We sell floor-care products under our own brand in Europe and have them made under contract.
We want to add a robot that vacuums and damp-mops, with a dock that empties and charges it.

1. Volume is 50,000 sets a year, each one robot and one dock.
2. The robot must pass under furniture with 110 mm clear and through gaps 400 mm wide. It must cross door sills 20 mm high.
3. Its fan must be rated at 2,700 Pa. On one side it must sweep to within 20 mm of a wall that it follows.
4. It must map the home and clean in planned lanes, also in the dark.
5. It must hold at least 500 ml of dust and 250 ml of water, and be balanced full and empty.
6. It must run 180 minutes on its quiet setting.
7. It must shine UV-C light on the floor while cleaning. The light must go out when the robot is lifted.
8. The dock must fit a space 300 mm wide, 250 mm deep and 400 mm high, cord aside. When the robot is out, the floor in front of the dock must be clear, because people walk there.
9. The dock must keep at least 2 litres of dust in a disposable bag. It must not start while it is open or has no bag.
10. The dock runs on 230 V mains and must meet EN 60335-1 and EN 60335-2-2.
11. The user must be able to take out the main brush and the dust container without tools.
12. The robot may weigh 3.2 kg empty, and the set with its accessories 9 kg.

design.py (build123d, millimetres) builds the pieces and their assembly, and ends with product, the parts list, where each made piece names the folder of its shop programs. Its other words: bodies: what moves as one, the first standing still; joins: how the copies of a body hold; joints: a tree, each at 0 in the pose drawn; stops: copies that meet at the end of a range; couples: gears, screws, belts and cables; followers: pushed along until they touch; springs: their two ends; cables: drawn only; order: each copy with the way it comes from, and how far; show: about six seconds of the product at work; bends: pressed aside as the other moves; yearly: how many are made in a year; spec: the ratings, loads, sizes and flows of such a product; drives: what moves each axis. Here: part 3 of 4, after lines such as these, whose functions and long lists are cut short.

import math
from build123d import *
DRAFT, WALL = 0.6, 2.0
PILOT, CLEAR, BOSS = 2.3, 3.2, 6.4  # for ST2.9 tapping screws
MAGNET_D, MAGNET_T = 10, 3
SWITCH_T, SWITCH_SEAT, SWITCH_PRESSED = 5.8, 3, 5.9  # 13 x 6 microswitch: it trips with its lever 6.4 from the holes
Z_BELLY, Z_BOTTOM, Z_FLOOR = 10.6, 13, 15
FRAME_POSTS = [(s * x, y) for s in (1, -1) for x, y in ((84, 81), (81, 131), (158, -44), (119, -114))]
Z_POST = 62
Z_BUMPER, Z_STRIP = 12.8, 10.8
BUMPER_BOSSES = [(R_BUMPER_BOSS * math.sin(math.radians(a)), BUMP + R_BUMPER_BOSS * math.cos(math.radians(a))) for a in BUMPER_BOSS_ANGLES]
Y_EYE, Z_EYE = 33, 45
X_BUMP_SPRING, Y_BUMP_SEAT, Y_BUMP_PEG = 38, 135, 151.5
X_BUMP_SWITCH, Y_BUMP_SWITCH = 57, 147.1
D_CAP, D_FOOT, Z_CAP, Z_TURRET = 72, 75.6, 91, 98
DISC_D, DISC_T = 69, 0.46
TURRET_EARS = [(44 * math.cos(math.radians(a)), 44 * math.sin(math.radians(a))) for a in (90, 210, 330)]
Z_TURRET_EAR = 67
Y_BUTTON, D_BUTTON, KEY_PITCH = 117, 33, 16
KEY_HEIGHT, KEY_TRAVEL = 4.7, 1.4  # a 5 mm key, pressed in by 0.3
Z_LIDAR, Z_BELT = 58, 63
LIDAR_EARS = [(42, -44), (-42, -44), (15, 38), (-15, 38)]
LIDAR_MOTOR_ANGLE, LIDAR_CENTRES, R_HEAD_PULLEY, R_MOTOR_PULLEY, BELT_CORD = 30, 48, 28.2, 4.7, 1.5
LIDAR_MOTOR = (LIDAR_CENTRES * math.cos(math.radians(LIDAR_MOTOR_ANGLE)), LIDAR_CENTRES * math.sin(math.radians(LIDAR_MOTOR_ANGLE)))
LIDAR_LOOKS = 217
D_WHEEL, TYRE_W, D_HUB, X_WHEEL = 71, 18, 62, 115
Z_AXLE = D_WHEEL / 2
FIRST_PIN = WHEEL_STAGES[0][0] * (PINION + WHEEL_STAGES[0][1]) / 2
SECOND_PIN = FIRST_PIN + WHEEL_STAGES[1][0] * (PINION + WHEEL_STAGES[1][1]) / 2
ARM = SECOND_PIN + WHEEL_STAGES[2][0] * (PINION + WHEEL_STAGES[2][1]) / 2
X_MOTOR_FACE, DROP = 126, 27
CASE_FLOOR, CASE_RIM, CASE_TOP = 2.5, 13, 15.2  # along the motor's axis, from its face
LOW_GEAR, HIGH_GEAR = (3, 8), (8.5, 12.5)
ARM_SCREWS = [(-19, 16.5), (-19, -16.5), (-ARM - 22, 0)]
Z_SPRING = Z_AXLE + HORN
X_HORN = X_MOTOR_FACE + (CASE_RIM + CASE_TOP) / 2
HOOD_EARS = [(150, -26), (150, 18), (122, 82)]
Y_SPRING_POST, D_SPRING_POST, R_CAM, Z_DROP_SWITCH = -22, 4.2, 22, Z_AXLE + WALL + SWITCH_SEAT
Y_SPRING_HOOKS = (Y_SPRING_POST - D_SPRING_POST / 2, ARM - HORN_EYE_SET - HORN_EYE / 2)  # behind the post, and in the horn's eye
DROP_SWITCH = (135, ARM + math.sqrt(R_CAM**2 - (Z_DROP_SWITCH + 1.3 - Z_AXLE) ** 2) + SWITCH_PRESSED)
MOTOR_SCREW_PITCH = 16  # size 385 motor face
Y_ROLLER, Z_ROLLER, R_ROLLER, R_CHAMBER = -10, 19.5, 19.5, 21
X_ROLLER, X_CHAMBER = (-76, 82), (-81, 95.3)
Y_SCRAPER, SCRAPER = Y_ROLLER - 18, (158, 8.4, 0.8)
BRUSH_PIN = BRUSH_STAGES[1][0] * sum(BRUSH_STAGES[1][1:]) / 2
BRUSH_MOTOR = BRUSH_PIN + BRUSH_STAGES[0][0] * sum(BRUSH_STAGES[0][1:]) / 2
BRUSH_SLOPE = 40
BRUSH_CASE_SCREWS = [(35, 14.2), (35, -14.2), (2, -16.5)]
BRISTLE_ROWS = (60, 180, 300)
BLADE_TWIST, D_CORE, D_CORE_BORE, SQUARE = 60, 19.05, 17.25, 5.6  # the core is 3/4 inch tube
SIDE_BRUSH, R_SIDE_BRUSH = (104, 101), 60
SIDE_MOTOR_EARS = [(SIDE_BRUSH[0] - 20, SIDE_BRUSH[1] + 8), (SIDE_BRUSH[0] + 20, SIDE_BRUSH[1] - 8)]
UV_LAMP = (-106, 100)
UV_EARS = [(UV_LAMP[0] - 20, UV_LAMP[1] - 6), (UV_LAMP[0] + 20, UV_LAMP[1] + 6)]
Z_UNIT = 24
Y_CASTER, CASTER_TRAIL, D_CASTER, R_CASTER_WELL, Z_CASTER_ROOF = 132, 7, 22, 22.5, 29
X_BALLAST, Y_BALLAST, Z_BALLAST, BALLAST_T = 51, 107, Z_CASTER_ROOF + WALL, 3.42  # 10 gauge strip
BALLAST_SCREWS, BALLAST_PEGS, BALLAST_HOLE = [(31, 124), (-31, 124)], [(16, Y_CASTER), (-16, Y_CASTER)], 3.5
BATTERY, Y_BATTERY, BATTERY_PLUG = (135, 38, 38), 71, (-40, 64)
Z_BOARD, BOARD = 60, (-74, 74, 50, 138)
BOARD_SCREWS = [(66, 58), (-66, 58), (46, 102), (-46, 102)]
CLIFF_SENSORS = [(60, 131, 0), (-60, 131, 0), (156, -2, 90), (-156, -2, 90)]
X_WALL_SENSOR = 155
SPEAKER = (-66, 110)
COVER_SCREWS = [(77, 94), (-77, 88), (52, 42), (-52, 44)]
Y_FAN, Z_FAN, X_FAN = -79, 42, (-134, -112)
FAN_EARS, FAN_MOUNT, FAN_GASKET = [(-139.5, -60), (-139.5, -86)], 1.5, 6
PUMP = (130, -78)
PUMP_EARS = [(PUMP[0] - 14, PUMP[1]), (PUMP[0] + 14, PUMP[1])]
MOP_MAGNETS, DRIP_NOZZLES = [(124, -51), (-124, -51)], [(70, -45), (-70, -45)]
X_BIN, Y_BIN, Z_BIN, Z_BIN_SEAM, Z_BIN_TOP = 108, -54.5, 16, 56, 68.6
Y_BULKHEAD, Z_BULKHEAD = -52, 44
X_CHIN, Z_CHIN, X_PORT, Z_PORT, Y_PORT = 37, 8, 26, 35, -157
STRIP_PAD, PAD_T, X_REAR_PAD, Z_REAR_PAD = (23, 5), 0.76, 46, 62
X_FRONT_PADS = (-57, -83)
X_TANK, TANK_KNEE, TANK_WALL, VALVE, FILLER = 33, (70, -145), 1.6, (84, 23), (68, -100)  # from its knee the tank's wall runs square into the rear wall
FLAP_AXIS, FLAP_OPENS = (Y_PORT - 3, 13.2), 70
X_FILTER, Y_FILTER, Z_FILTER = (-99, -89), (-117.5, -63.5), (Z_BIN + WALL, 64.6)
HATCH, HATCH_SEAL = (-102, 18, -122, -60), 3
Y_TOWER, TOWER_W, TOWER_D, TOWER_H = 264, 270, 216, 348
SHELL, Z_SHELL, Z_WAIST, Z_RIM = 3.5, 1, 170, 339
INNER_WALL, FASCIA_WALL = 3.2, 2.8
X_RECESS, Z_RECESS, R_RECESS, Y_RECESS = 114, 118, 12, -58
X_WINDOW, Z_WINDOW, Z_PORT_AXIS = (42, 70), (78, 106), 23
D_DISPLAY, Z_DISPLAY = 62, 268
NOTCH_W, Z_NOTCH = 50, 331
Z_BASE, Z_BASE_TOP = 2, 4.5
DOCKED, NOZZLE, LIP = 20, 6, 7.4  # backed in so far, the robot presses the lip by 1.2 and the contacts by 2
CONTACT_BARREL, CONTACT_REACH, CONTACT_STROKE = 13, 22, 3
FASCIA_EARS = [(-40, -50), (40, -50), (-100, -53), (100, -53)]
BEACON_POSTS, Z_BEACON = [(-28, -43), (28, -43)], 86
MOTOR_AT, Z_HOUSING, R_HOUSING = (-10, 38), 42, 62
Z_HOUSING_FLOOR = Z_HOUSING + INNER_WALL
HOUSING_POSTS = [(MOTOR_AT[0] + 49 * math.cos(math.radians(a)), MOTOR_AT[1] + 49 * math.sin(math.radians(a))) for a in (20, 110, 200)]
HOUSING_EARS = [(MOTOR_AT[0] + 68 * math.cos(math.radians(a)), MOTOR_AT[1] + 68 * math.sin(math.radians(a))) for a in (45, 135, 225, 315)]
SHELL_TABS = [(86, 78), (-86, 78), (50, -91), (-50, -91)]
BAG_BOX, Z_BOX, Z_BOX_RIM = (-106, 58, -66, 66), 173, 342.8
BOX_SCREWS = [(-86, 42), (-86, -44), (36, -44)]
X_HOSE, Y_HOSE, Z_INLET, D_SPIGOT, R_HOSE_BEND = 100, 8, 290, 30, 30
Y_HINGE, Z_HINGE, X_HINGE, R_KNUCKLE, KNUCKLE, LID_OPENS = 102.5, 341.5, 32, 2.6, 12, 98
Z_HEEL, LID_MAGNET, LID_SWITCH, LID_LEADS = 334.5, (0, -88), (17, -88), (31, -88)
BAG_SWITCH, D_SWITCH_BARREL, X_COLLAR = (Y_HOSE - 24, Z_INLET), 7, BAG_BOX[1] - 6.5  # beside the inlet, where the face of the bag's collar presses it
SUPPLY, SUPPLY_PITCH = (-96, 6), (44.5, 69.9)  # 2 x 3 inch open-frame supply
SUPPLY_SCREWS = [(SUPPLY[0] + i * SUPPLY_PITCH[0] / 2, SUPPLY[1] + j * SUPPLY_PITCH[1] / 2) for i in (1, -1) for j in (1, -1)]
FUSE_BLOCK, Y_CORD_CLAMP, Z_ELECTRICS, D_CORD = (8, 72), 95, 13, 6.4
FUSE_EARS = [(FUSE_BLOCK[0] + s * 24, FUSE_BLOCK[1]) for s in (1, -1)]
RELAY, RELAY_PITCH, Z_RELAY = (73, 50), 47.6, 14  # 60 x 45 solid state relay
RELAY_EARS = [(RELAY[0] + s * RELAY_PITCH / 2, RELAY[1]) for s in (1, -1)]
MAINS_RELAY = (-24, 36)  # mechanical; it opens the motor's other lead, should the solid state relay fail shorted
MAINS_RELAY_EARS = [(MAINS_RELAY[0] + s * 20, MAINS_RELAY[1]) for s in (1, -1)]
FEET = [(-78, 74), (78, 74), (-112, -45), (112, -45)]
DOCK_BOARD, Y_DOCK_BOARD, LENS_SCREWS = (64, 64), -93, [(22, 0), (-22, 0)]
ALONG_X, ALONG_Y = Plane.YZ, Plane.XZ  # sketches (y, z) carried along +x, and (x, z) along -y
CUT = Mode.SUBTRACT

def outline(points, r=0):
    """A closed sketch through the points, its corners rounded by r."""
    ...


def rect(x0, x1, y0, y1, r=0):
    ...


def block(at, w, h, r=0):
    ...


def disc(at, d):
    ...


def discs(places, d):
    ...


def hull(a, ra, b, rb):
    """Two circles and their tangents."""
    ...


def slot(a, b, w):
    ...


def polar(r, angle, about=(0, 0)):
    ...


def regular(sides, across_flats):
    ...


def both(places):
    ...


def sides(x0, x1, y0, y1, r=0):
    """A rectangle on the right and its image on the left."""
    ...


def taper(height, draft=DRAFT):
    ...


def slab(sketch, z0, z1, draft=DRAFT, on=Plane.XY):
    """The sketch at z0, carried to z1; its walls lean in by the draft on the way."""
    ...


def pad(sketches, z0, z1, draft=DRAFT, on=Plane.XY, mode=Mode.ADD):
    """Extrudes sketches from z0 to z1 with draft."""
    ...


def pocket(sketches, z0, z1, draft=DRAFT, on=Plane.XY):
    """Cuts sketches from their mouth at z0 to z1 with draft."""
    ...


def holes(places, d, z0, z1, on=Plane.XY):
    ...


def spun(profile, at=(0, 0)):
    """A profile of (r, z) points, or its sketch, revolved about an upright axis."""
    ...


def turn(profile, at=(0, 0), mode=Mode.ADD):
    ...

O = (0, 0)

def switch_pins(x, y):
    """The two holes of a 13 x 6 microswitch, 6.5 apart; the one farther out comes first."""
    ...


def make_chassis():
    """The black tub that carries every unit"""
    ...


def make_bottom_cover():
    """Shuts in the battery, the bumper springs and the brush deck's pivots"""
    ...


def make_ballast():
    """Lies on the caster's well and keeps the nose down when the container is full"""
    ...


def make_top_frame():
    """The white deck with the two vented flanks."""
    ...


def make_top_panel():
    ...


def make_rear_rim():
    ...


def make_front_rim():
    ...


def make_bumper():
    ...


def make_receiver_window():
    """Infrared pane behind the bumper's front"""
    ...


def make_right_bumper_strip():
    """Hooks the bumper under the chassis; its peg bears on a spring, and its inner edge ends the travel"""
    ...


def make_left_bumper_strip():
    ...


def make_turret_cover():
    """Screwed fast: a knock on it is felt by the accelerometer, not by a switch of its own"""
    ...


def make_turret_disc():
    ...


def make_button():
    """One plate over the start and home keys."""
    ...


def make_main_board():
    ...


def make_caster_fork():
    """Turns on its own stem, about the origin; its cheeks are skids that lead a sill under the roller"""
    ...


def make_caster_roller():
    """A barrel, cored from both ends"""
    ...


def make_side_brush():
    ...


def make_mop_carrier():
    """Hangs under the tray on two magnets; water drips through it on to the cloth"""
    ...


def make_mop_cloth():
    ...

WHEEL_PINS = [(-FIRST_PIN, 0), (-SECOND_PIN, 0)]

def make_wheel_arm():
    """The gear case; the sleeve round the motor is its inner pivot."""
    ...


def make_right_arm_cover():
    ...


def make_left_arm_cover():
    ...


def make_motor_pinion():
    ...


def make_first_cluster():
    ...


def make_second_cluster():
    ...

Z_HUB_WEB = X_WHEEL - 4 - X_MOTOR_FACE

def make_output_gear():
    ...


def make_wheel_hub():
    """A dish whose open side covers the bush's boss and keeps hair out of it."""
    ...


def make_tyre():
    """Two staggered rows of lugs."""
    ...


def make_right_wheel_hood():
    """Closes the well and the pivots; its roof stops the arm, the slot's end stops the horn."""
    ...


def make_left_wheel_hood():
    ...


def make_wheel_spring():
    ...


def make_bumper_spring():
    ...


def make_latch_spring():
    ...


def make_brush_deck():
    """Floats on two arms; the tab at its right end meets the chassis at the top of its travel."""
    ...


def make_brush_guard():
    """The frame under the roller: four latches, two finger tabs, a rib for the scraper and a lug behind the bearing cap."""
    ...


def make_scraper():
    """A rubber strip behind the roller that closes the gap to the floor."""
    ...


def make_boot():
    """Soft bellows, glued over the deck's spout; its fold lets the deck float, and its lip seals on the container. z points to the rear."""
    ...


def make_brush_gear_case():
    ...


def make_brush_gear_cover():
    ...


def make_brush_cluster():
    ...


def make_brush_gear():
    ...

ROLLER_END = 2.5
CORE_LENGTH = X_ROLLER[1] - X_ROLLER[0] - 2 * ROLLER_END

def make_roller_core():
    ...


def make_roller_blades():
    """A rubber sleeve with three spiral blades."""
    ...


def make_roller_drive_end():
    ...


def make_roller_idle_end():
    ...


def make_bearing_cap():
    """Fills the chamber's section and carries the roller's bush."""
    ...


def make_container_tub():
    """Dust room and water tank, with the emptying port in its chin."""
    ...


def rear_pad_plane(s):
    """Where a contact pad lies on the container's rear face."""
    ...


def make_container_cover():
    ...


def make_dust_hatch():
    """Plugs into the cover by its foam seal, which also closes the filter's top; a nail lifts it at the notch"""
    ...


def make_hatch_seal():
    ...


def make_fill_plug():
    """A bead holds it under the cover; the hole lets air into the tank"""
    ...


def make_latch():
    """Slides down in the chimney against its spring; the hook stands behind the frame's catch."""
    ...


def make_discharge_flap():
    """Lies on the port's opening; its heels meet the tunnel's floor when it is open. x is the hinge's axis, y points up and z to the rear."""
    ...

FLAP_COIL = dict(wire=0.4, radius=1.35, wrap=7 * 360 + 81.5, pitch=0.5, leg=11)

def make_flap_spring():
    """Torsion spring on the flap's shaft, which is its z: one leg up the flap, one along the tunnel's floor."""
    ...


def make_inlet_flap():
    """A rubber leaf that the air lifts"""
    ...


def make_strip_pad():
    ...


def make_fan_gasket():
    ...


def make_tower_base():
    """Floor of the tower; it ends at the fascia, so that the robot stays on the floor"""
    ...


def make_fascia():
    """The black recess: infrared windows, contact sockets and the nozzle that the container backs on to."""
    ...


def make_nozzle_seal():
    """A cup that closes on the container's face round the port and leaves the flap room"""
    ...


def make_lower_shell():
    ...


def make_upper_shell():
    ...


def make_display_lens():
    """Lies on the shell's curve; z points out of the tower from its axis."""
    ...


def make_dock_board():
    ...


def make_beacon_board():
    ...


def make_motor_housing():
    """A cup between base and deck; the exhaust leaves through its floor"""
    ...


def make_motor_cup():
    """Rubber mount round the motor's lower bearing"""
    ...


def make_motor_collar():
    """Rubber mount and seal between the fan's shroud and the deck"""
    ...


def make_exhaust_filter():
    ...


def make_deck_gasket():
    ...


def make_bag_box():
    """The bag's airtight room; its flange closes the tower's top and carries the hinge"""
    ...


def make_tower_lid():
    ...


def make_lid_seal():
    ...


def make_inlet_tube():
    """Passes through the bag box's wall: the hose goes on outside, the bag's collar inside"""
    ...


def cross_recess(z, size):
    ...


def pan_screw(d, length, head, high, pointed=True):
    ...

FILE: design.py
def flat_screw(d, length, head):
    with BuildPart() as part:
        turn([(0, -length), (0.1 * d, -length), (d / 2, -length + 0.8 * d), (d / 2, (d - head) / 2), (head / 2, 0), (0, 0)])
        cross_recess(0, d * 0.9)
    return part.part


def ring(outer, bore, length):
    with BuildPart() as part:
        pad(disc(O, outer), 0, length, 0)
        if bore:
            holes([O], bore, 0, length)
    return part.part


def dowel(d, length):
    """Grooves and knurls are left smooth"""
    with BuildPart() as part:
        Cylinder(d / 2, length, align=(Align.CENTER, Align.CENTER, Align.MIN))
        chamfer(part.edges().filter_by(GeomType.CIRCLE), d / 10)
    return part.part


def motor_385(encoder):
    """Drawn can of 27.7, M2.5 holes 16 apart; the wheels' motors carry a Hall encoder with its plug behind."""
    with BuildPart() as part:
        pad(disc(O, 27.7), 0, -37.8, 0)
        fillet(part.faces().sort_by(Axis.Z)[-1].edges(), 1)
        pad(disc(O, 10), 0, 2, 0)
        holes([O], 2.4, -30, 2)
        holes([(0, s * MOTOR_SCREW_PITCH / 2) for s in (1, -1)], 2.5, 0, -3.5)
        if encoder:
            pad(disc(O, 26), -37.8, -39.4, 0)
            pad([disc(O, 12), block((0, 9.6), 12, 4.4), block((0, -9.6), 12, 4.4)], -39.4, -44, 0)
        else:
            pad([block((0, s * 10), 3, 0.6) for s in (1, -1)], -37.8, -42.8, 0)
    return part.part


def make_motor_shaft():
    """Its knurl for the pinion is left smooth"""
    with BuildPart() as part:
        pad(disc(O, 2.3), -29.9, 12, 0)
    return part.part


def make_switch_case():
    """13 x 6 microswitch; the lever lies at +y."""
    with BuildPart() as part:
        pad(rect(-6.4, 6.4, -1.5, 5), 0, 5.8, 0)
        pad([block((x, -3.2), 1.2, 3.6) for x in (-5.08, 0, 5.08)], 2.65, 3.15, 0)
        holes(switch_pins(0, 0), 2, 0, 5.8)
    return part.part


def make_switch_lever():
    """About its hinge, pressed flat."""
    with BuildPart() as part:
        pad(rect(0, 10.8, 0, 0.2) + disc(O, 0.6), 1.3, 4.5, 0)
    return part.part


def make_key_case():
    with BuildPart() as part:
        pad(block(O, 6, 6), 0, 3.6, 0)
        holes([O], 3.6, 3.6, KEY_HEIGHT - 3 - KEY_TRAVEL)
    return part.part


def make_lidar_base():
    """Frame, board and motor of the laser scanner."""
    with BuildPart() as part:
        plate = disc(O, 66).fuse(slot(O, LIDAR_MOTOR, 26), *[slot(O, at, 8) for at in LIDAR_EARS]).clean()
        pad(plate, Z_LIDAR, Z_LIDAR + WALL, 0)
        pad(disc(O, 56), Z_LIDAR, Z_LIDAR - 3, 0)
        pad(block((0, 22), 12, 5), Z_LIDAR - 3, Z_LIDAR - 7, 0)
        pad(disc(LIDAR_MOTOR, 24.4), Z_LIDAR, Z_LIDAR - 12.3, 0)
        pad(disc(O, 25), Z_LIDAR + WALL, 72, 0)
        pad(disc(O, 29), 68, 72, 0)
        holes([LIDAR_MOTOR], 2.1, Z_LIDAR + WALL, Z_LIDAR - 10)
        holes(LIDAR_EARS, CLEAR, Z_LIDAR, Z_LIDAR + WALL)
    return part.part


def belt_groove(r):
    return Pos(0, 0, Z_BELT) * Solid.make_torus(r, BELT_CORD / 2)


def make_lidar_head():
    """The spinning drum; its window looks along x."""
    with BuildPart() as part:
        turn([(12.6, 60.6), (29, 60.6), (29, 66), (32, 66), (32, 93), (30.5, 94.5), (0, 94.5), (0, 72.3), (14.7, 72.3), (14.7, 67.8), (12.6, 67.8)])
        add(belt_groove(R_HEAD_PULLEY), mode=CUT)
        add(spun([(R_HEAD_PULLEY, Z_BELT - 0.75), (30, Z_BELT - 0.75), (30, Z_BELT + 0.75), (R_HEAD_PULLEY, Z_BELT + 0.75)]), mode=CUT)
        pocket(outline([(-9, 80.5), (9, 80.5), (12, 90), (-12, 90)], 2), 33, 22, 0, ALONG_X)
    return part.part


def make_lidar_optics():
    """Laser and camera behind the head's window."""
    with BuildPart() as part:
        add(slab(outline([(-9, 80.5), (9, 80.5), (12, 90), (-12, 90)], 2), 33, 22, 0, ALONG_X) & slab(disc(O, 63), 70, 95, 0))
        holes([(-4.5, 85.5), (5, 85.5)], 6, 33, 28, ALONG_X)
    return part.part


def make_lidar_pulley():
    with BuildPart() as part:
        pad(disc(O, 2), Z_LIDAR - 9.9, 61, 0)
        pad(disc(O, 2 * R_MOTOR_PULLEY + 1.6), 60.6, 65, 0)
        add(belt_groove(R_MOTOR_PULLEY), mode=CUT)
        add(spun([(R_MOTOR_PULLEY, Z_BELT - 0.75), (7, Z_BELT - 0.75), (7, Z_BELT + 0.75), (R_MOTOR_PULLEY, Z_BELT + 0.75)]), mode=CUT)
    return part.part


def make_lidar_belt():
    path = (Pos(0, 0, Z_BELT) * hull(O, R_HEAD_PULLEY, LIDAR_MOTOR, R_MOTOR_PULLEY)).outer_wire()
    with BuildPart() as part:
        with BuildSketch(Plane(path @ 0, z_dir=path % 0)):
            Circle(BELT_CORD / 2)
        sweep(path=path)
    return part.part


def make_fan_case():
    """Volute with the brushless motor in its back; z runs from the inlet outward, y is up."""
    width = X_FAN[1] - X_FAN[0]
    with BuildPart() as part:
        pad(disc(O, 52) + rect(-31, 0, 10, 26), 0, width, 0)
        pad([rect(Y_FAN - y - 4, Y_FAN - y + 4, Z_UNIT + 2 - Z_FAN, Z_UNIT + 4 - Z_FAN) for _, y in FAN_EARS], width - 1, width + 9.5, 0)
        pad(rect(Y_FAN - FAN_EARS[0][1] - 4, 0, Z_UNIT + 2 - Z_FAN, 0), width - 2, width, 0)
        pocket(disc(O, 49) + rect(-32, 0, 11.5, 24.5), 1.5, 14, 0)
        holes([O], 26, 0, 2)
        holes([O], 3.1, 14, width - 2)
        pocket([Plane.XY * disc((Y_FAN - y, X_FAN[1] - x), CLEAR) for x, y in FAN_EARS], 0, Z_FAN, 0, Plane((0, 0, 0), (1, 0, 0), (0, -1, 0)))
    return part.part


def make_fan_impeller():
    with BuildPart() as part:
        pad(disc(O, 46), 12.5, 13.6, 0)
        pad(disc(O, 3), 9, X_FAN[1] - X_FAN[0] - 2.1, 0)
        pad([Rot(0, 0, a) * outline([(11, 0), (20, 10.5), (19.3, 11), (10.4, 0.6)]) for a in range(0, 360, 40)], 2.2, 12.5, 0)
    return part.part


def make_side_motor():
    """Gearbox with two ears, and the motor on it; about the output."""
    ears = [(x - SIDE_BRUSH[0], y - SIDE_BRUSH[1]) for x, y in SIDE_MOTOR_EARS]
    with BuildPart() as part:
        pad(disc(O, 32), 16.5, 30, 0)
        pad(slot(*ears, 7), Z_UNIT, Z_UNIT + WALL, 0)
        pad(disc((-2, -2), 24.4), 30, 56, 0)
        pad([block((-2, -2 + s * 8), 3, 0.6) for s in (1, -1)], 56, 60, 0)
        holes([O], 8.1, 16.5, 28)
        holes(ears, CLEAR, Z_UNIT, Z_UNIT + WALL)
    return part.part


def make_side_motor_output():
    with BuildPart() as part:
        pad(disc(O, 8), 16, 27.9, 0)
        pad(regular(4, SQUARE), 9, 16, 0)
        holes([O], PILOT, 9, 19)
    return part.part


def eared_unit(body, z0, z1, ears, z_ear):
    with BuildPart() as part:
        pad(body, z0, z1, 0)
        pad(slot(*ears, 7), z_ear, z_ear + WALL, 0)
        holes(ears, CLEAR, z_ear, z_ear + WALL)
    return part.part


def make_pump():
    core = eared_unit(disc(PUMP, 19), 16, 58, PUMP_EARS, Z_UNIT)
    with BuildPart() as part:
        add(core)
        pad(discs([(PUMP[0] - 4.5, PUMP[1]), (PUMP[0] + 4.5, PUMP[1])], 3), 58, 63, 0)
    return part.part


def make_water_spigot():
    """Opens the tank's valve as the container goes home; z points forward from the bulkhead's face."""
    with BuildPart() as part:
        turn([(1, -10.5), (1.4, -10.5), (1.5, -8), (1.9, -7), (1.9, -1), (5, -1), (5, 0), (3, 0), (3, 2.3), (5, 2.3), (5, 3.5), (1.6, 3.5), (1.6, 9), (1, 9)])
    return part.part


def make_tank_valve():
    with BuildPart() as part:
        turn([(1.8, 0), (4.5, 0), (4.5, 1), (3.55, 1), (3.55, 3.2), (4, 3.2), (3.5, 7), (1, 7), (1.8, 6)])
    return part.part


def make_drip_nozzle():
    with BuildPart() as part:
        turn([(0.6, 8), (1.97, 8), (1.97, Z_FLOOR), (3.2, Z_FLOOR), (3.2, Z_FLOOR + 1.5), (1.6, Z_FLOOR + 1.5), (1.6, 22), (0.6, 22)])
    return part.part


CONTACT_TAIL = [(0, -5), (0.7, -5), (0.7, -1), (3.2, -1), (3.2, 0), (2.5, 0)]  # z points to the pad, from the wall's back


def bay_contact(reach):
    """Sprung charging pin, in one piece and pressed in by 1.5"""
    with BuildPart() as part:
        turn([*CONTACT_TAIL, (2.5, 2.6), (1.4, 2.6), (1.4, reach - 0.5), (0.8, reach), (0, reach)])
    return part.part


def make_wall_contact():
    with BuildPart() as part:
        turn([*CONTACT_TAIL, (2.5, CONTACT_BARREL), (1.55, CONTACT_BARREL), (1.55, CONTACT_BARREL - 2), (1.95, CONTACT_BARREL - 2), (1.95, 2), (0, 2)])
    return part.part


def make_wall_contact_pin():
    with BuildPart() as part:
        turn([(0, 2 + CONTACT_STROKE), (1.9, 2 + CONTACT_STROKE), (1.9, CONTACT_BARREL - 2), (1.5, CONTACT_BARREL - 2), (1.5, CONTACT_REACH - 0.5), (0.8, CONTACT_REACH), (0, CONTACT_REACH)])
    return part.part


def plain(sketch, z0, z1):
    with BuildPart() as part:
        pad(sketch, z0, z1, 0)
    return part.part


def make_battery():
    """Eight 18650 cells, two deep, two high and two long, in a sleeve; the plug on top comes out of the well with it."""
    length, w, h = BATTERY
    with BuildPart() as part:
        pad(block((0, h / 2), w, h, 9), -length / 2, length / 2, 0, ALONG_X)
        pad(block((BATTERY_PLUG[0], BATTERY_PLUG[1] - Y_BATTERY), 20, 13), h - 2, h + 6, 0)
    return part.part


def make_cliff_sensor():
    with BuildPart() as part:
        pad(block(O, 20, 10, 1), Z_FLOOR, 26, 0)
        pad(sides(0.5, 7.6, -3.2, 3.2, 1), Z_FLOOR, Z_BOTTOM + 0.2, 0)
    return part.part


def make_filter():
    """Pleats in a frame; z runs with the air."""
    w, h = Y_FILTER[1] - Y_FILTER[0], Z_FILTER[1] - Z_FILTER[0]
    steps = 18
    zigzag = [(-w / 2 + 1 + k * (w - 2) / steps, 1 + 7.5 * (k % 2)) for k in range(steps + 1)]
    with BuildPart() as part:
        pad(block(O, w, h) - block(O, w - 5, h - 5), 0, X_FILTER[1] - X_FILTER[0], 0)
        pad(outline(zigzag + [(x, z + 0.9) for x, z in zigzag[::-1]]), -h / 2 + 1, h / 2 - 1, 0, ALONG_Y)
    return part.part


def make_bristle_row():
    tuft = rect(D_CORE / 2 + 1.5, R_ROLLER - 0.05, -1.3, 1.3)
    with BuildPart() as part:
        add(Solid.extrude_linear_with_rotation(tuft, (0, 0, 0), (0, 0, CORE_LENGTH), BLADE_TWIST))
    return part.part


def make_speaker():
    with BuildPart() as part:
        turn([(0, 1.6), (12, 0.4), (12, 0), (14, 0), (14, 1.2), (11, 2.6), (6.75, 2.6), (6.75, 5), (0, 5)])
    return part.part


Z_VACUUM_MOTOR, VACUUM_MOTOR_H = Z_HOUSING_FLOOR + 5, 106.5


def make_vacuum_motor():
    """Bearing bridge, field and fan shroud, with the inlet on top and the exhaust windows under the shroud."""
    top = VACUUM_MOTOR_H
    with BuildPart() as part:
        turn([(0, 0), (17, 0), (17, 9), (30, 14), (38, 22), (38, 68), (55, 74), (55, top), (18, top), (18, top - 1.5), (53.5, top - 1.5), (53.5, 88), (28, 88),
              (28, 25), (4.1, 25), (4.1, 3), (0, 3)])
        holes([polar(47, a) for a in range(0, 360, 45)], 11, 66, 89)
        pad([block((s * 31, -12), 4, 1) for s in (1, -1)], 20, 12, 0)
    return part.part


def make_vacuum_rotor():
    with BuildPart() as part:
        turn([(0, 3.1), (4, 3.1), (4, 26), (12, 26), (12, 40), (20, 42), (20, 74), (4, 78), (4, 91), (47, 91), (47, 92), (6, 92), (6, 99), (0, 99)])
        pad([Rot(0, 0, a) * outline([(17, 0), (38, 26), (37.2, 26.6), (16.3, 0.7)]) for a in range(0, 360, 40)], 92, 103.5, 0)
    return part.part


def hose_path():
    r, y0, x1 = R_HOSE_BEND, Y_RECESS + 5, BAG_BOX[1] + 1
    corners = [(0, y0, Z_PORT_AXIS), (0, Y_HOSE, Z_PORT_AXIS), (X_HOSE, Y_HOSE, Z_PORT_AXIS), (X_HOSE, Y_HOSE, Z_INLET), (x1, Y_HOSE, Z_INLET)]
    edges, at = [], Vector(corners[0])
    for a, b, c in zip(*(map(Vector, corners[k:]) for k in range(3))):
        come, go = (b - a).normalized(), (c - b).normalized()
        edges += [Edge.make_line(at, b - come * r), Edge.make_tangent_arc(b - come * r, come, at := b + go * r)]
    return Wire(edges + [Edge.make_line(at, corners[-1])])


def make_hose():
    path = hose_path()
    with BuildPart() as part:
        with BuildSketch(Plane(path @ 0, z_dir=path % 0)):
            Circle(D_SPIGOT / 2 + 1.8)
            Circle(D_SPIGOT / 2 - 0.8, mode=CUT)
        sweep(path=path)
    return part.part


def make_dust_bag():
    """Nonwoven, 2.3 litres, with a card collar on the inlet tube."""
    x0, x1, y, z0, z1 = BAG_BOX[0] + 16, BAG_BOX[1] - 8, BAG_BOX[3] - 8, Z_BOX + INNER_WALL + 7, Z_NOTCH + 2
    with BuildPart() as part:
        with Locations(((x0 + x1) / 2, 0, (z0 + z1) / 2)):
            Box(x1 - x0, 2 * y, z1 - z0)
        fillet(part.edges(), 16)
        offset(amount=-1, mode=CUT)
        pad(block((Y_HOSE, Z_INLET), 56, 52, 5), X_COLLAR - 2, X_COLLAR, 0, ALONG_X)
        holes([(Y_HOSE, Z_INLET)], D_SPIGOT - 1, x1 - 2, x1 + 2, ALONG_X)
    return part.part


R_BAG_SWITCH, BAG_SWITCH_TAGS, TAG_PITCH = 5, 15, 6  # its case, and the tips of its tags behind the wall


def make_bag_switch():
    """Its barrel is sealed into the bag box's wall; z points to the bag, from the wall's outside."""
    with BuildPart() as part:
        turn([(0, -12), (R_BAG_SWITCH, -12), (R_BAG_SWITCH, 0), (D_SWITCH_BARREL / 2, 0), (D_SWITCH_BARREL / 2, 4.5), (1.55, 4.5), (1.55, -1), (0, -1)])
        pad([block(at, 0.4, 2) for at in both([(TAG_PITCH / 2, 0)])], -12, -BAG_SWITCH_TAGS, 0)
    return part.part


def make_power_supply():
    """2 x 3 inch open frame: board, transformer, capacitors and plugs."""
    with BuildPart() as part:
        pad(block(O, 50.8, 76.2), 0, 1.6, 0)
        pad(block((0, -2), 26, 24), 1.6, 24, 0)
        pad([disc((-9, 21), 13), disc((10, -22), 10), disc((-8, -22), 10)], 1.6, 22, 0)
        pad([block((8, 33), 14, 7), block((0, -34), 14, 6)], 1.6, 11, 0)
        holes([(x - SUPPLY[0], y - SUPPLY[1]) for x, y in SUPPLY_SCREWS], CLEAR, 0, 1.6)
    return part.part


def make_foot():
    with BuildPart() as part:
        turn([(0, 0), (4, 0), (3.35, -Z_BASE), (0, -Z_BASE)])
    return part.part


def make_cord_clamp():
    """Squeezes the cord by a fifth on the base's rib."""
    with BuildPart() as part:
        pad(slot((-8, 0), (8, 0), 7), 0, WALL, 0)
        pad(block(O, 10, 7), 0, D_CORD + 0.6, 0)
        pocket(block(O, D_CORD + 0.4, 8), 0, D_CORD - 1.2, 0)
        holes(both([(8, 0)]), CLEAR, 0, WALL)
    return part.part


def make_motor_relay():
    """Metal base and potted body; the mains terminals lie at -x."""
    ears = both([(RELAY_PITCH / 2, 0)])
    with BuildPart() as part:
        pad(block(O, 60, 45, 2), 0, 3, 0)
        pad(block(O, 59, 44, 2), 3, 23, 0)
        holes(ears, 4.5, 0, 3)
        pocket([slot(at, (2 * at[0], 0), 10) for at in ears], 3, 23, 0)
        pocket([block(at, 17, 11) for at in both([(26.8, 12.7), (26.8, -12.7)])], 14, 23, 0)
        pad(discs(both([(24.3, 12.7), (24.3, -12.7)]), 7), 14, 17.5, 0)
    return part.part


D_PLUG, PLUG_LENGTH = 38.5, 62


def make_mains_plug():
    """CEE 7/17: z runs from its face to the cord."""
    with BuildPart() as part:
        turn([(0, 0), (18.4, 0), (18.4, 17.5), (D_PLUG / 2, 17.5), (D_PLUG / 2, 21.5), (9, 38), (6.2, 38), (4.4, PLUG_LENGTH), (0, PLUG_LENGTH)])
        pocket(sides(15.9, 20, -2.7, 2.7) + [rect(-3.75, 3.75, s * 7, s * 20) for s in (1, -1)], 0, 17.5, 0)
        pad(discs(both([(9.5, 0)]), 4.8), 0, -19, 0)
    return part.part


# ---------------------------------------------------------------- places

TOWER = Pos(0, Y_TOWER, 0)
UP, DOWN, AHEAD, BEHIND, RIGHT, LEFT = [0, 0, 1], [0, 0, -1], [0, 1, 0], [0, -1, 0], [1, 0, 0], [-1, 0, 0]
HANDS = ((1, "right"), (-1, "left"))
OVER = Rot(180, 0, 0)


def frame(origin, z, x=None):
    return Plane(origin, x or ((1, 0, 0) if abs(z[0]) < 0.5 else (0, 1, 0)), z).location


def from_above(places, z, base=Location()):
    return [base * Pos(*at, z) for at in places]


def from_below(places, z, base=Location()):
    return [base * Pos(*at, z) * OVER for at in places]


def lever_on(switch, lift):
    return switch * Pos(-5.4, 5.3, 0) * Rot(0, 0, lift)


def point(place, *at):
    return [round(v, 3) for v in (place * Pos(*at)).position]


ARMS = [frame((s * X_MOTOR_FACE, ARM, Z_AXLE), (s, 0, 0)) for s, _ in HANDS]
AXLES = [arm * Pos(-ARM, 0, 0) for arm in ARMS]
BRUSH_WAY = (0, *polar(1, BRUSH_SLOPE))
BRUSH_CASE = frame((X_CHAMBER[0] - WALL, Y_ROLLER, Z_ROLLER), (-1, 0, 0), BRUSH_WAY)
BRUSH_DRIVE = BRUSH_CASE * Pos(BRUSH_MOTOR, 0, 0)
ROLLER = frame((X_ROLLER[0], Y_ROLLER, Z_ROLLER), (1, 0, 0), BRUSH_WAY)
ROLLER_IDLE = ROLLER * Pos(0, 0, X_ROLLER[1] - X_ROLLER[0]) * OVER
BEARING_CAP = frame((X_ROLLER[1] + 0.5, Y_ROLLER, Z_ROLLER), (1, 0, 0))
CASTER_AXLE = frame((0, Y_CASTER - CASTER_TRAIL, D_CASTER / 2), (1, 0, 0))
FAN = frame((X_FAN[1], Y_FAN, Z_FAN), (-1, 0, 0), (0, -1, 0))
FLAP = frame((0, *FLAP_AXIS), (1, 0, 0), (0, 0, 1))
FLAP_SPRING = FLAP * Pos(0, 0, -1.8) * Rot(0, 0, 270 - FLAP_COIL["wrap"] % 360)
Z_BUMP_SWITCH = Z_FLOOR + SWITCH_SEAT
SWITCHES = [Pos(X_BUMP_SWITCH, Y_BUMP_SWITCH, Z_BUMP_SWITCH), Pos(-X_BUMP_SWITCH, Y_BUMP_SWITCH, Z_BUMP_SWITCH + SWITCH_T) * Rot(0, 180, 0),
            Pos(*DROP_SWITCH, Z_DROP_SWITCH + SWITCH_T) * OVER, Pos(-DROP_SWITCH[0], DROP_SWITCH[1], Z_DROP_SWITCH) * Rot(0, 0, 180)]
KEYS = [(0, Y_BUTTON + s * KEY_PITCH / 2) for s in (1, -1)]
DISPLAY = TOWER * frame((0, 0, Z_DISPLAY), (0, -1, 0))

Z_BUMP_SPRING = Z_BOTTOM + 3.2
LATCH_SEAT = (0, Y_PORT - 7.5, Z_PORT + WALL)
Y_BULKHEAD_BACK = Y_BULKHEAD + 2.2 - taper(Z_BULKHEAD - Z_FLOOR - 3.2)
Y_FASCIA_BACK = Y_TOWER + Y_RECESS + FASCIA_WALL - taper(Z_REAR_PAD - Z_BASE_TOP - 3.2)
bin_front = lambda z: Y_BIN - taper(Z_BIN_SEAM - z)
WALL_CONTACTS = [frame((s * X_REAR_PAD, Y_FASCIA_BACK, Z_REAR_PAD), (0, -1, 0)) for s, _ in HANDS]
X_BOX_WALL = BAG_BOX[1] - taper(Z_NOTCH - INNER_WALL - Z_INLET - R_BAG_SWITCH)
BAG_SWITCH_SEAT = TOWER * frame((X_BOX_WALL, *BAG_SWITCH), (-1, 0, 0))
CORD_END = (40, 142, D_PLUG / 2)
PLUG = TOWER * frame(CORD_END, (-1, 0, 0)) * Pos(0, 0, -PLUG_LENGTH)

# Every ST2.9 x 9.5 pan screw, by the step that drives it
SCREWS = {
    "units": from_above(UV_EARS + PUMP_EARS, Z_UNIT + WALL),
    "fan": from_above(FAN_EARS, Z_UNIT + 2 * WALL),
    "right hub": [AXLES[0] * Pos(0, 0, Z_HUB_WEB - WALL) * OVER],
    "left hub": [AXLES[1] * Pos(0, 0, Z_HUB_WEB - WALL) * OVER],
    "hoods": from_above(both(HOOD_EARS), Z_AXLE + WALL),
    "caster": from_above([(0, Y_CASTER)], Z_CASTER_ROOF + 10.1),
    "side motor": from_above(SIDE_MOTOR_EARS, Z_UNIT + WALL),
    "lidar": from_above(LIDAR_EARS, Z_LIDAR + WALL),
    "frame": from_below(FRAME_POSTS, Z_POST - WALL),
    "side brush": from_below([SIDE_BRUSH], 7),
    "supply": from_above(SUPPLY_SCREWS, Z_ELECTRICS + 1.6, TOWER),
    "electrics": from_above(FUSE_EARS + MAINS_RELAY_EARS + both([(8, Y_CORD_CLAMP)]), Z_ELECTRICS + WALL, TOWER),
    "fascia": from_above(FASCIA_EARS, Z_ELECTRICS + WALL, TOWER),
    "housing": from_above(HOUSING_POSTS, Z_HOUSING_FLOOR, TOWER),
    "lower shell": from_above(HOUSING_EARS, Z_WAIST, TOWER),
    "upper shell": from_above(SHELL_TABS, Z_WAIST + 2.5, TOWER),
    "bag box": from_above(BOX_SCREWS, Z_WAIST + INNER_WALL, TOWER),
    "ballast": from_above(BALLAST_SCREWS, Z_BALLAST + BALLAST_T),
}
# ST2.2 x 6.5 pan
SMALL_SCREWS = {
    "board": from_above(BOARD_SCREWS, Z_BOARD + 1.6),
    "turret": from_below(TURRET_EARS, Z_TURRET_EAR - 1.6),
    "beacon": from_above(BEACON_POSTS, Z_BEACON + 1.6, TOWER),
    "display": from_below(LENS_SCREWS, -Y_DOCK_BOARD - 1.6, DISPLAY),
}
# ST2.2 x 9.5 countersunk
FLAT_SCREWS = {
    "right": from_above(ARM_SCREWS, CASE_TOP, ARMS[0]),
    "left": from_above(ARM_SCREWS, CASE_TOP, ARMS[1]),
    "brush": from_above(BRUSH_CASE_SCREWS, CASE_TOP, BRUSH_CASE),
    "strip": from_below(BUMPER_BOSSES, Z_STRIP),
}
# 1.7 x 10 pan
SWITCH_SCREWS = from_above(both(switch_pins(X_BUMP_SWITCH, Y_BUMP_SWITCH)[1:]), Z_BUMP_SWITCH + SWITCH_T) + from_above(both(switch_pins(*DROP_SWITCH)[1:]), Z_DROP_SWITCH + SWITCH_T)
# M2.5 x 6 pan, on spring washers
MOTOR_SCREWS = {name: from_above([(0, s * MOTOR_SCREW_PITCH / 2) for s in (1, -1)], CASE_FLOOR + 0.5, face) for name, face in (("right", ARMS[0]), ("left", ARMS[1]), ("brush", BRUSH_DRIVE))}


def every(table):
    return [place for places in table.values() for place in places]


def n(piece, *numbers):
    return [f"{piece}-{k}" for k in numbers or (1,)]


def named(piece, table, key):
    before = sum(len(table[k]) for k in list(table)[: list(table).index(key)])
    return n(piece, *range(before + 1, before + len(table[key]) + 1))


def copies(piece, places):
    return [place * piece for place in places]


if __name__ == "__main__":
    assembly = Compound(children=[
        Location() * make_chassis(),  # Chassis-1
        Location() * make_bottom_cover(),  # Bottom cover-1
        Pos(0, 0, Z_BALLAST) * make_ballast(),  # Ballast-1
        Location() * make_top_frame(),  # Top frame-1
        Location() * make_top_panel(),  # Top panel-1
        Location() * make_rear_rim(),  # Rear rim-1
        Location() * make_front_rim(),  # Front rim-1
        Location() * make_bumper(),  # Bumper-1
        Location() * make_receiver_window(),  # Receiver window-1
        Location() * make_right_bumper_strip(),  # Right bumper strip-1
        Location() * make_left_bumper_strip(),  # Left bumper strip-1
        *copies(make_bumper_spring(), [frame((s * X_BUMP_SPRING, Y_BUMP_SEAT, Z_BUMP_SPRING), (0, 1, 0)) for s, _ in HANDS]),  # Bumper spring
        Location() * make_turret_cover(),  # Turret cover-1
        Pos(0, 0, Z_TURRET - DISC_T) * make_turret_disc(),  # Turret disc-1
        Pos(0, Y_BUTTON, 0) * make_button(),  # Button-1
        Pos(0, 0, Z_BOARD) * make_main_board(),  # Main board-1
        *copies(make_key_case(), from_above(KEYS, Z_BOARD + 1.6)),  # Key switch
        *copies(ring(3.5, 0, 3), from_above(KEYS, Z_BOARD + 1.6 + KEY_HEIGHT - 3)),  # Key plunger
        Pos(0, Y_BATTERY, Z_BOTTOM) * make_battery(),  # Battery-1
        Pos(0, Y_CASTER, 0) * make_caster_fork(),  # Caster fork-1
        CASTER_AXLE * make_caster_roller(),  # Caster roller-1
        CASTER_AXLE * Pos(0, 0, -12) * dowel(3, 24),  # Caster axle-1
        Pos(0, Y_CASTER, Z_CASTER_ROOF + 9.3) * ring(9, 3.2, 0.8),  # Caster washer-1
        *copies(make_wheel_arm(), ARMS),  # Wheel arm
        ARMS[0] * make_right_arm_cover(),  # Right arm cover-1
        ARMS[1] * make_left_arm_cover(),  # Left arm cover-1
        *copies(motor_385(True), ARMS),  # Wheel motor
        *copies(make_motor_shaft(), ARMS),  # Wheel motor shaft
        *copies(make_motor_pinion(), [arm * Pos(0, 0, LOW_GEAR[0]) for arm in ARMS] + [BRUSH_DRIVE * Pos(0, 0, HIGH_GEAR[1] - 4.9)]),  # Motor pinion
        *copies(make_first_cluster(), [arm * Pos(-FIRST_PIN, 0, 0) for arm in ARMS]),  # First cluster gear
        *copies(make_second_cluster(), [arm * Pos(-SECOND_PIN, 0, 0) for arm in ARMS]),  # Second cluster gear
        *copies(make_output_gear(), AXLES),  # Output gear
        *copies(dowel(2, 14), [arm * Pos(*at, 0.2) for arm in ARMS for at in WHEEL_PINS] + [BRUSH_CASE * Pos(BRUSH_PIN, 0, 0.2)]),  # Gear pin
        *copies(ring(12, 8, 8), [place * Pos(0, 0, -5.2) for place in (*AXLES, BRUSH_CASE)]),  # Output bush
        *copies(make_wheel_hub(), AXLES),  # Wheel hub
        *copies(make_tyre(), [axle * Pos(0, 0, X_WHEEL - X_MOTOR_FACE) for axle in AXLES]),  # Tyre
        Location() * make_right_wheel_hood(),  # Right wheel hood-1
        Location() * make_left_wheel_hood(),  # Left wheel hood-1
        *copies(make_wheel_spring(), [frame((s * X_HORN, Y_SPRING_HOOKS[0], Z_SPRING), (0, 1, 0)) for s, _ in HANDS]),  # Wheel spring
        *copies(make_switch_case(), SWITCHES),  # Microswitch
        *copies(make_switch_lever(), [lever_on(switch, lift) for switch, lift in zip(SWITCHES, (12.5, 12.5, 2.1, 2.1))]),  # Microswitch lever
        Location() * make_brush_deck(),  # Brush deck-1
        Location() * make_brush_guard(),  # Brush guard-1
        frame((sum(X_ROLLER) / 2, Y_SCRAPER, SCRAPER[1] / 2), (0, 1, 0)) * make_scraper(),  # Scraper-1
        ALONG_Y.location * make_boot(),  # Duct boot-1
        BRUSH_CASE * make_brush_gear_case(),  # Brush gear case-1
        BRUSH_CASE * make_brush_gear_cover(),  # Brush gear cover-1
        BRUSH_DRIVE * motor_385(False),  # Brush motor-1
        BRUSH_DRIVE * make_motor_shaft(),  # Brush motor shaft-1
        BRUSH_CASE * Pos(BRUSH_PIN, 0, 0) * make_brush_cluster(),  # Brush cluster gear-1
        BRUSH_CASE * make_brush_gear(),  # Brush gear-1
        ROLLER * Pos(0, 0, ROLLER_END) * make_roller_core(),  # Roller core-1
        ROLLER * Pos(0, 0, ROLLER_END) * make_roller_blades(),  # Roller blades-1
        *copies(make_bristle_row(), [ROLLER * Pos(0, 0, ROLLER_END) * Rot(0, 0, a) for a in BRISTLE_ROWS]),  # Bristle row
        ROLLER * make_roller_drive_end(),  # Roller drive end-1
        ROLLER_IDLE * make_roller_idle_end(),  # Roller idle end-1
        ROLLER_IDLE * Pos(0, 0, -6.5) * dowel(3, 16),  # Roller pin-1
        BEARING_CAP * make_bearing_cap(),  # Bearing cap-1
        BEARING_CAP * ring(6, 3.05, 4),  # Roller bush-1
        Pos(*SIDE_BRUSH, 0) * make_side_motor(),  # Side brush gearmotor-1
        Pos(*SIDE_BRUSH, 0) * make_side_motor_output(),  # Side brush gearmotor shaft-1
        Pos(*SIDE_BRUSH, 0) * make_side_brush(),  # Side brush-1
        Location() * make_lidar_base(),  # Lidar base-1
        Rot(0, 0, LIDAR_LOOKS) * make_lidar_head(),  # Lidar head-1
        Rot(0, 0, LIDAR_LOOKS) * make_lidar_optics(),  # Lidar window-1
        Pos(*LIDAR_MOTOR, 0) * make_lidar_pulley(),  # Lidar motor pulley-1
        Location() * make_lidar_belt(),  # Lidar belt-1
        FAN * make_fan_case(),  # Suction fan-1
        FAN * make_fan_impeller(),  # Suction fan impeller-1
        FAN * Pos(0, 0, -FAN_GASKET) * make_fan_gasket(),  # Fan gasket-1
        *copies(ring(7, 3.2, FAN_MOUNT), from_above(FAN_EARS, Z_UNIT + WALL - FAN_MOUNT)),  # Fan mount
        Location() * make_pump(),  # Water pump-1
        frame((VALVE[0], Y_BULKHEAD, VALVE[1]), (0, 1, 0)) * make_water_spigot(),  # Water spigot-1
        *copies(make_drip_nozzle(), from_above(DRIP_NOZZLES, 0)),  # Drip nozzle
        Location() * eared_unit(block(UV_LAMP, 30, 18, 3), Z_FLOOR, Z_UNIT + WALL, UV_EARS, Z_UNIT),  # UV lamp-1
        Location() * plain(block(UV_LAMP, 25, 13, 2), Z_BOTTOM + 0.2, Z_FLOOR),  # UV lamp window-1
        *copies(make_cliff_sensor(), [Pos(x, y, 0) * Rot(0, 0, a) for x, y, a in CLIFF_SENSORS]),  # Cliff sensor
        *copies(plain(block(O, 8, 14, 1), -13, 13), from_above(both([(X_WALL_SENSOR - 0.15, Y_EYE)]), Z_EYE)),  # Wall sensor
        Pos(*SPEAKER, Z_FLOOR + 1) * make_speaker(),  # Speaker-1
        *copies(bay_contact(Y_BULKHEAD_BACK - bin_front(Z_BULKHEAD + 2.5) - PAD_T), [frame((x, Y_BULKHEAD_BACK, Z_BULKHEAD), (0, -1, 0)) for x in X_FRONT_PADS]),  # Bay contact
        Location() * make_mop_carrier(),  # Mop carrier-1
        Location() * make_mop_cloth(),  # Mop cloth-1
        *copies(ring(MAGNET_D, 0, MAGNET_T), from_above(MOP_MAGNETS, Z_BOTTOM) + from_above(MOP_MAGNETS, Z_BOTTOM - MAGNET_T) + from_above([LID_MAGNET], Z_RIM, TOWER)),  # Magnet
        Location() * make_container_tub(),  # Container tub-1
        Location() * make_container_cover(),  # Container cover-1
        Location() * make_dust_hatch(),  # Dust hatch-1
        Pos(0, 0, Z_BIN_TOP - WALL - HATCH_SEAL) * make_hatch_seal(),  # Hatch seal-1
        Pos(*FILLER, Z_BIN_TOP) * make_fill_plug(),  # Fill plug-1
        frame((VALVE[0], bin_front(VALVE[1]) + 1, VALVE[1]), (0, -1, 0)) * make_tank_valve(),  # Tank valve-1
        frame((X_FILTER[0], sum(Y_FILTER) / 2, sum(Z_FILTER) / 2), (1, 0, 0)) * make_filter(),  # HEPA filter-1
        Location() * make_latch(),  # Latch-1
        Pos(*LATCH_SEAT) * make_latch_spring(),  # Latch spring-1
        frame((0, *FLAP_AXIS), (0, -1, 0)) * make_discharge_flap(),  # Discharge flap-1
        FLAP * Pos(0, 0, -35) * dowel(2, 70),  # Flap shaft-1
        FLAP_SPRING * make_flap_spring(),  # Flap spring-1
        Pos(0, bin_front(0) - WALL, 0) * Rot(90 - DRAFT, 0, 0) * make_inlet_flap(),  # Inlet flap-1
        *copies(make_strip_pad(), [rear_pad_plane(s).location for s, _ in HANDS] + [frame((x, bin_front(Z_BULKHEAD + 2.5), Z_BULKHEAD), (0, 1, 0)) for x in X_FRONT_PADS]),  # Contact pad
        TOWER * make_tower_base(),  # Tower base-1
        *copies(make_foot(), from_above(FEET, Z_BASE, TOWER)),  # Foot
        TOWER * make_fascia(),  # Fascia-1
        TOWER * frame((0, Y_RECESS - NOZZLE, 0), (0, -1, 0)) * make_nozzle_seal(),  # Nozzle seal-1
        *copies(make_wall_contact(), WALL_CONTACTS),  # Wall contact
        *copies(make_wall_contact_pin(), WALL_CONTACTS),  # Wall contact pin
        TOWER * Pos(0, BEACON_POSTS[0][1], Z_BEACON) * make_beacon_board(),  # Beacon board-1
        TOWER * Pos(*SUPPLY, Z_ELECTRICS) * make_power_supply(),  # Power supply-1
        TOWER * Pos(*RELAY, Z_RELAY) * make_motor_relay(),  # Motor relay-1
        TOWER * Pos(0, 0, Z_ELECTRICS) * eared_unit(block(MAINS_RELAY, 30, 20, 2), 0, 18, MAINS_RELAY_EARS, 0),  # Mains relay-1
        TOWER * Pos(0, 0, Z_ELECTRICS) * eared_unit(block(FUSE_BLOCK, 38, 20, 2), 0, 16, FUSE_EARS, 0),  # Fused terminal block-1
        TOWER * Pos(0, Y_CORD_CLAMP, Z_ELECTRICS) * make_cord_clamp(),  # Cord clamp-1
        PLUG * make_mains_plug(),  # Mains plug-1
        TOWER * make_hose(),  # Dust hose-1
        TOWER * make_motor_housing(),  # Motor housing-1
        TOWER * Pos(*MOTOR_AT, Z_HOUSING_FLOOR) * make_motor_cup(),  # Motor cup-1
        TOWER * Pos(*MOTOR_AT, Z_HOUSING_FLOOR) * make_exhaust_filter(),  # Exhaust filter-1
        TOWER * Pos(*MOTOR_AT, Z_VACUUM_MOTOR) * make_vacuum_motor(),  # Vacuum motor-1
        TOWER * Pos(*MOTOR_AT, Z_VACUUM_MOTOR) * make_vacuum_rotor(),  # Vacuum motor rotor-1
        TOWER * Pos(*MOTOR_AT, Z_VACUUM_MOTOR + VACUUM_MOTOR_H) * make_motor_collar(),  # Motor collar-1
        TOWER * make_lower_shell(),  # Lower shell-1
        TOWER * make_upper_shell(),  # Upper shell-1
        DISPLAY * make_display_lens(),  # Display lens-1
        DISPLAY * Pos(0, 0, -Y_DOCK_BOARD - 1.6) * make_dock_board(),  # Dock board-1
        TOWER * Pos(*MOTOR_AT, Z_WAIST) * make_deck_gasket(),  # Deck gasket-1
        TOWER * make_bag_box(),  # Bag box-1
        TOWER * frame((BAG_BOX[1] - INNER_WALL - 0.6, Y_HOSE, Z_INLET), (1, 0, 0)) * make_inlet_tube(),  # Inlet tube-1
        TOWER * make_dust_bag(),  # Dust bag-1
        TOWER * Pos(*LID_MAGNET, Z_RIM - MAGNET_T) * ring(MAGNET_D, 0, MAGNET_T),  # Catch plate-1
        TOWER * Pos(*LID_SWITCH, Z_NOTCH) * plain(block(O, 16, 4, 0.5), 0, 4),  # Lid switch-1
        BAG_SWITCH_SEAT * make_bag_switch(),  # Bag switch-1
        BAG_SWITCH_SEAT * ring(3, 0, X_BOX_WALL - X_COLLAR),  # Bag switch plunger-1
        *copies(dowel(2, 2 * KNUCKLE), [TOWER * frame((s * (X_HINGE - KNUCKLE), Y_HINGE, Z_HINGE), (s, 0, 0)) for s, _ in HANDS]),  # Hinge pin
        TOWER * make_tower_lid(),  # Tower lid-1
        TOWER * Pos(0, 0, TOWER_H - INNER_WALL - 3) * make_lid_seal(),  # Lid seal-1
        *copies(pan_screw(2.9, 9.5, 5.5, 2.4), every(SCREWS)),  # Screw
        *copies(pan_screw(2.2, 6.5, 4.2, 1.8), every(SMALL_SCREWS)),  # Small screw
        *copies(pan_screw(1.7, 10, 3.2, 1.3), SWITCH_SCREWS),  # Switch screw
        *copies(pan_screw(3.5, 13, 6.6, 2.9), from_above(RELAY_EARS, Z_RELAY + 3, TOWER)),  # Relay screw
        *copies(flat_screw(2.2, 9.5, 4.1), every(FLAT_SCREWS)),  # Flat screw
        *copies(flat_screw(2.9, 9.5, 5.8), from_below(COVER_SCREWS, Z_BELLY + 0.15)),  # Cover screw
        *copies(pan_screw(2.5, 6, 5, 2.1, False), every(MOTOR_SCREWS)),  # Motor screw
        *copies(ring(6, 2.7, 0.5), [place * Pos(0, 0, -0.5) for place in every(MOTOR_SCREWS)]),  # Motor washer
    ])


# ---------------------------------------------------------------- product


def made(name, material, finish, **more):
    return {name: {"folder": name.lower().replace(" ", "_"), "material": material, "finish": finish, **more}}


def bought(name, what, material=None, finish=None, grams=None, **more):
    given = {"bought": what, "material": material, "finish": finish, "grams": grams, **more}
    return {name: {k: v for k, v in given.items() if v is not None}}


def cutting_thread(d, pitch, length, head):
    return [{"male": True, "d": d, "pitch": -pitch, "from": [0, 0, (d - head) / 2], "to": [0, 0, -length]}]


WHITE, BLACK, GREY, ROSE, SMOKED = "#f2f2f0 plastic", "black plastic", "#3a3c40 plastic", "#b98566 paint", "#2e2a24 plastic"
MOTOR_FACE = [{"male": False, "d": 2.5, "pitch": 0.45, "from": [0, s * MOTOR_SCREW_PITCH / 2, 0], "to": [0, s * MOTOR_SCREW_PITCH / 2, -3.5]} for s in (1, -1)]
WHEEL_MOTOR = "brushed DC motor 385, 14.4 V, 9500 rpm, with knurled shaft, Hall encoder and suppression capacitors"
BRUSH_MOTOR_NAME = "brushed DC motor 385, 14.4 V, 9500 rpm, with knurled shaft and suppression capacitors"
SIDE_MOTOR = "spur gear motor 45:1, 14.4 V, 180 rpm, 0.04 N m, with suppression capacitors"
LIDAR = "360 degree laser scanner module, 5 V, class 1, with belt motor and optical encoder"
BLOWER = "brushless fan motor with 52 mm volute, 14.4 V 35 W, 27000 rpm, 2700 Pa, with sleep-mode driver and speed encoder"
VACUUM = "vacuum motor 230 V 850 W, double insulated, with fan, thermal cut-out and suppression"
MICROSWITCH, KEY, LAMP = "ultraminiature limit switch with leaf lever, 3 A", "SMD key switch 6 mm square, 5 high, 1.3 mm travel, 160 gf", "UV-C LED module 14.4 V 1.5 W with quartz window"
WALL_CONTACT = "spring-loaded charging contact 5 mm, 3 A, 3 mm stroke"
PLUNGER_SWITCH = "sealed plunger switch 7 mm, normally open, 0.5 A, 1 N, 3 mm travel, shuts at 1 mm"

PIECES = {}
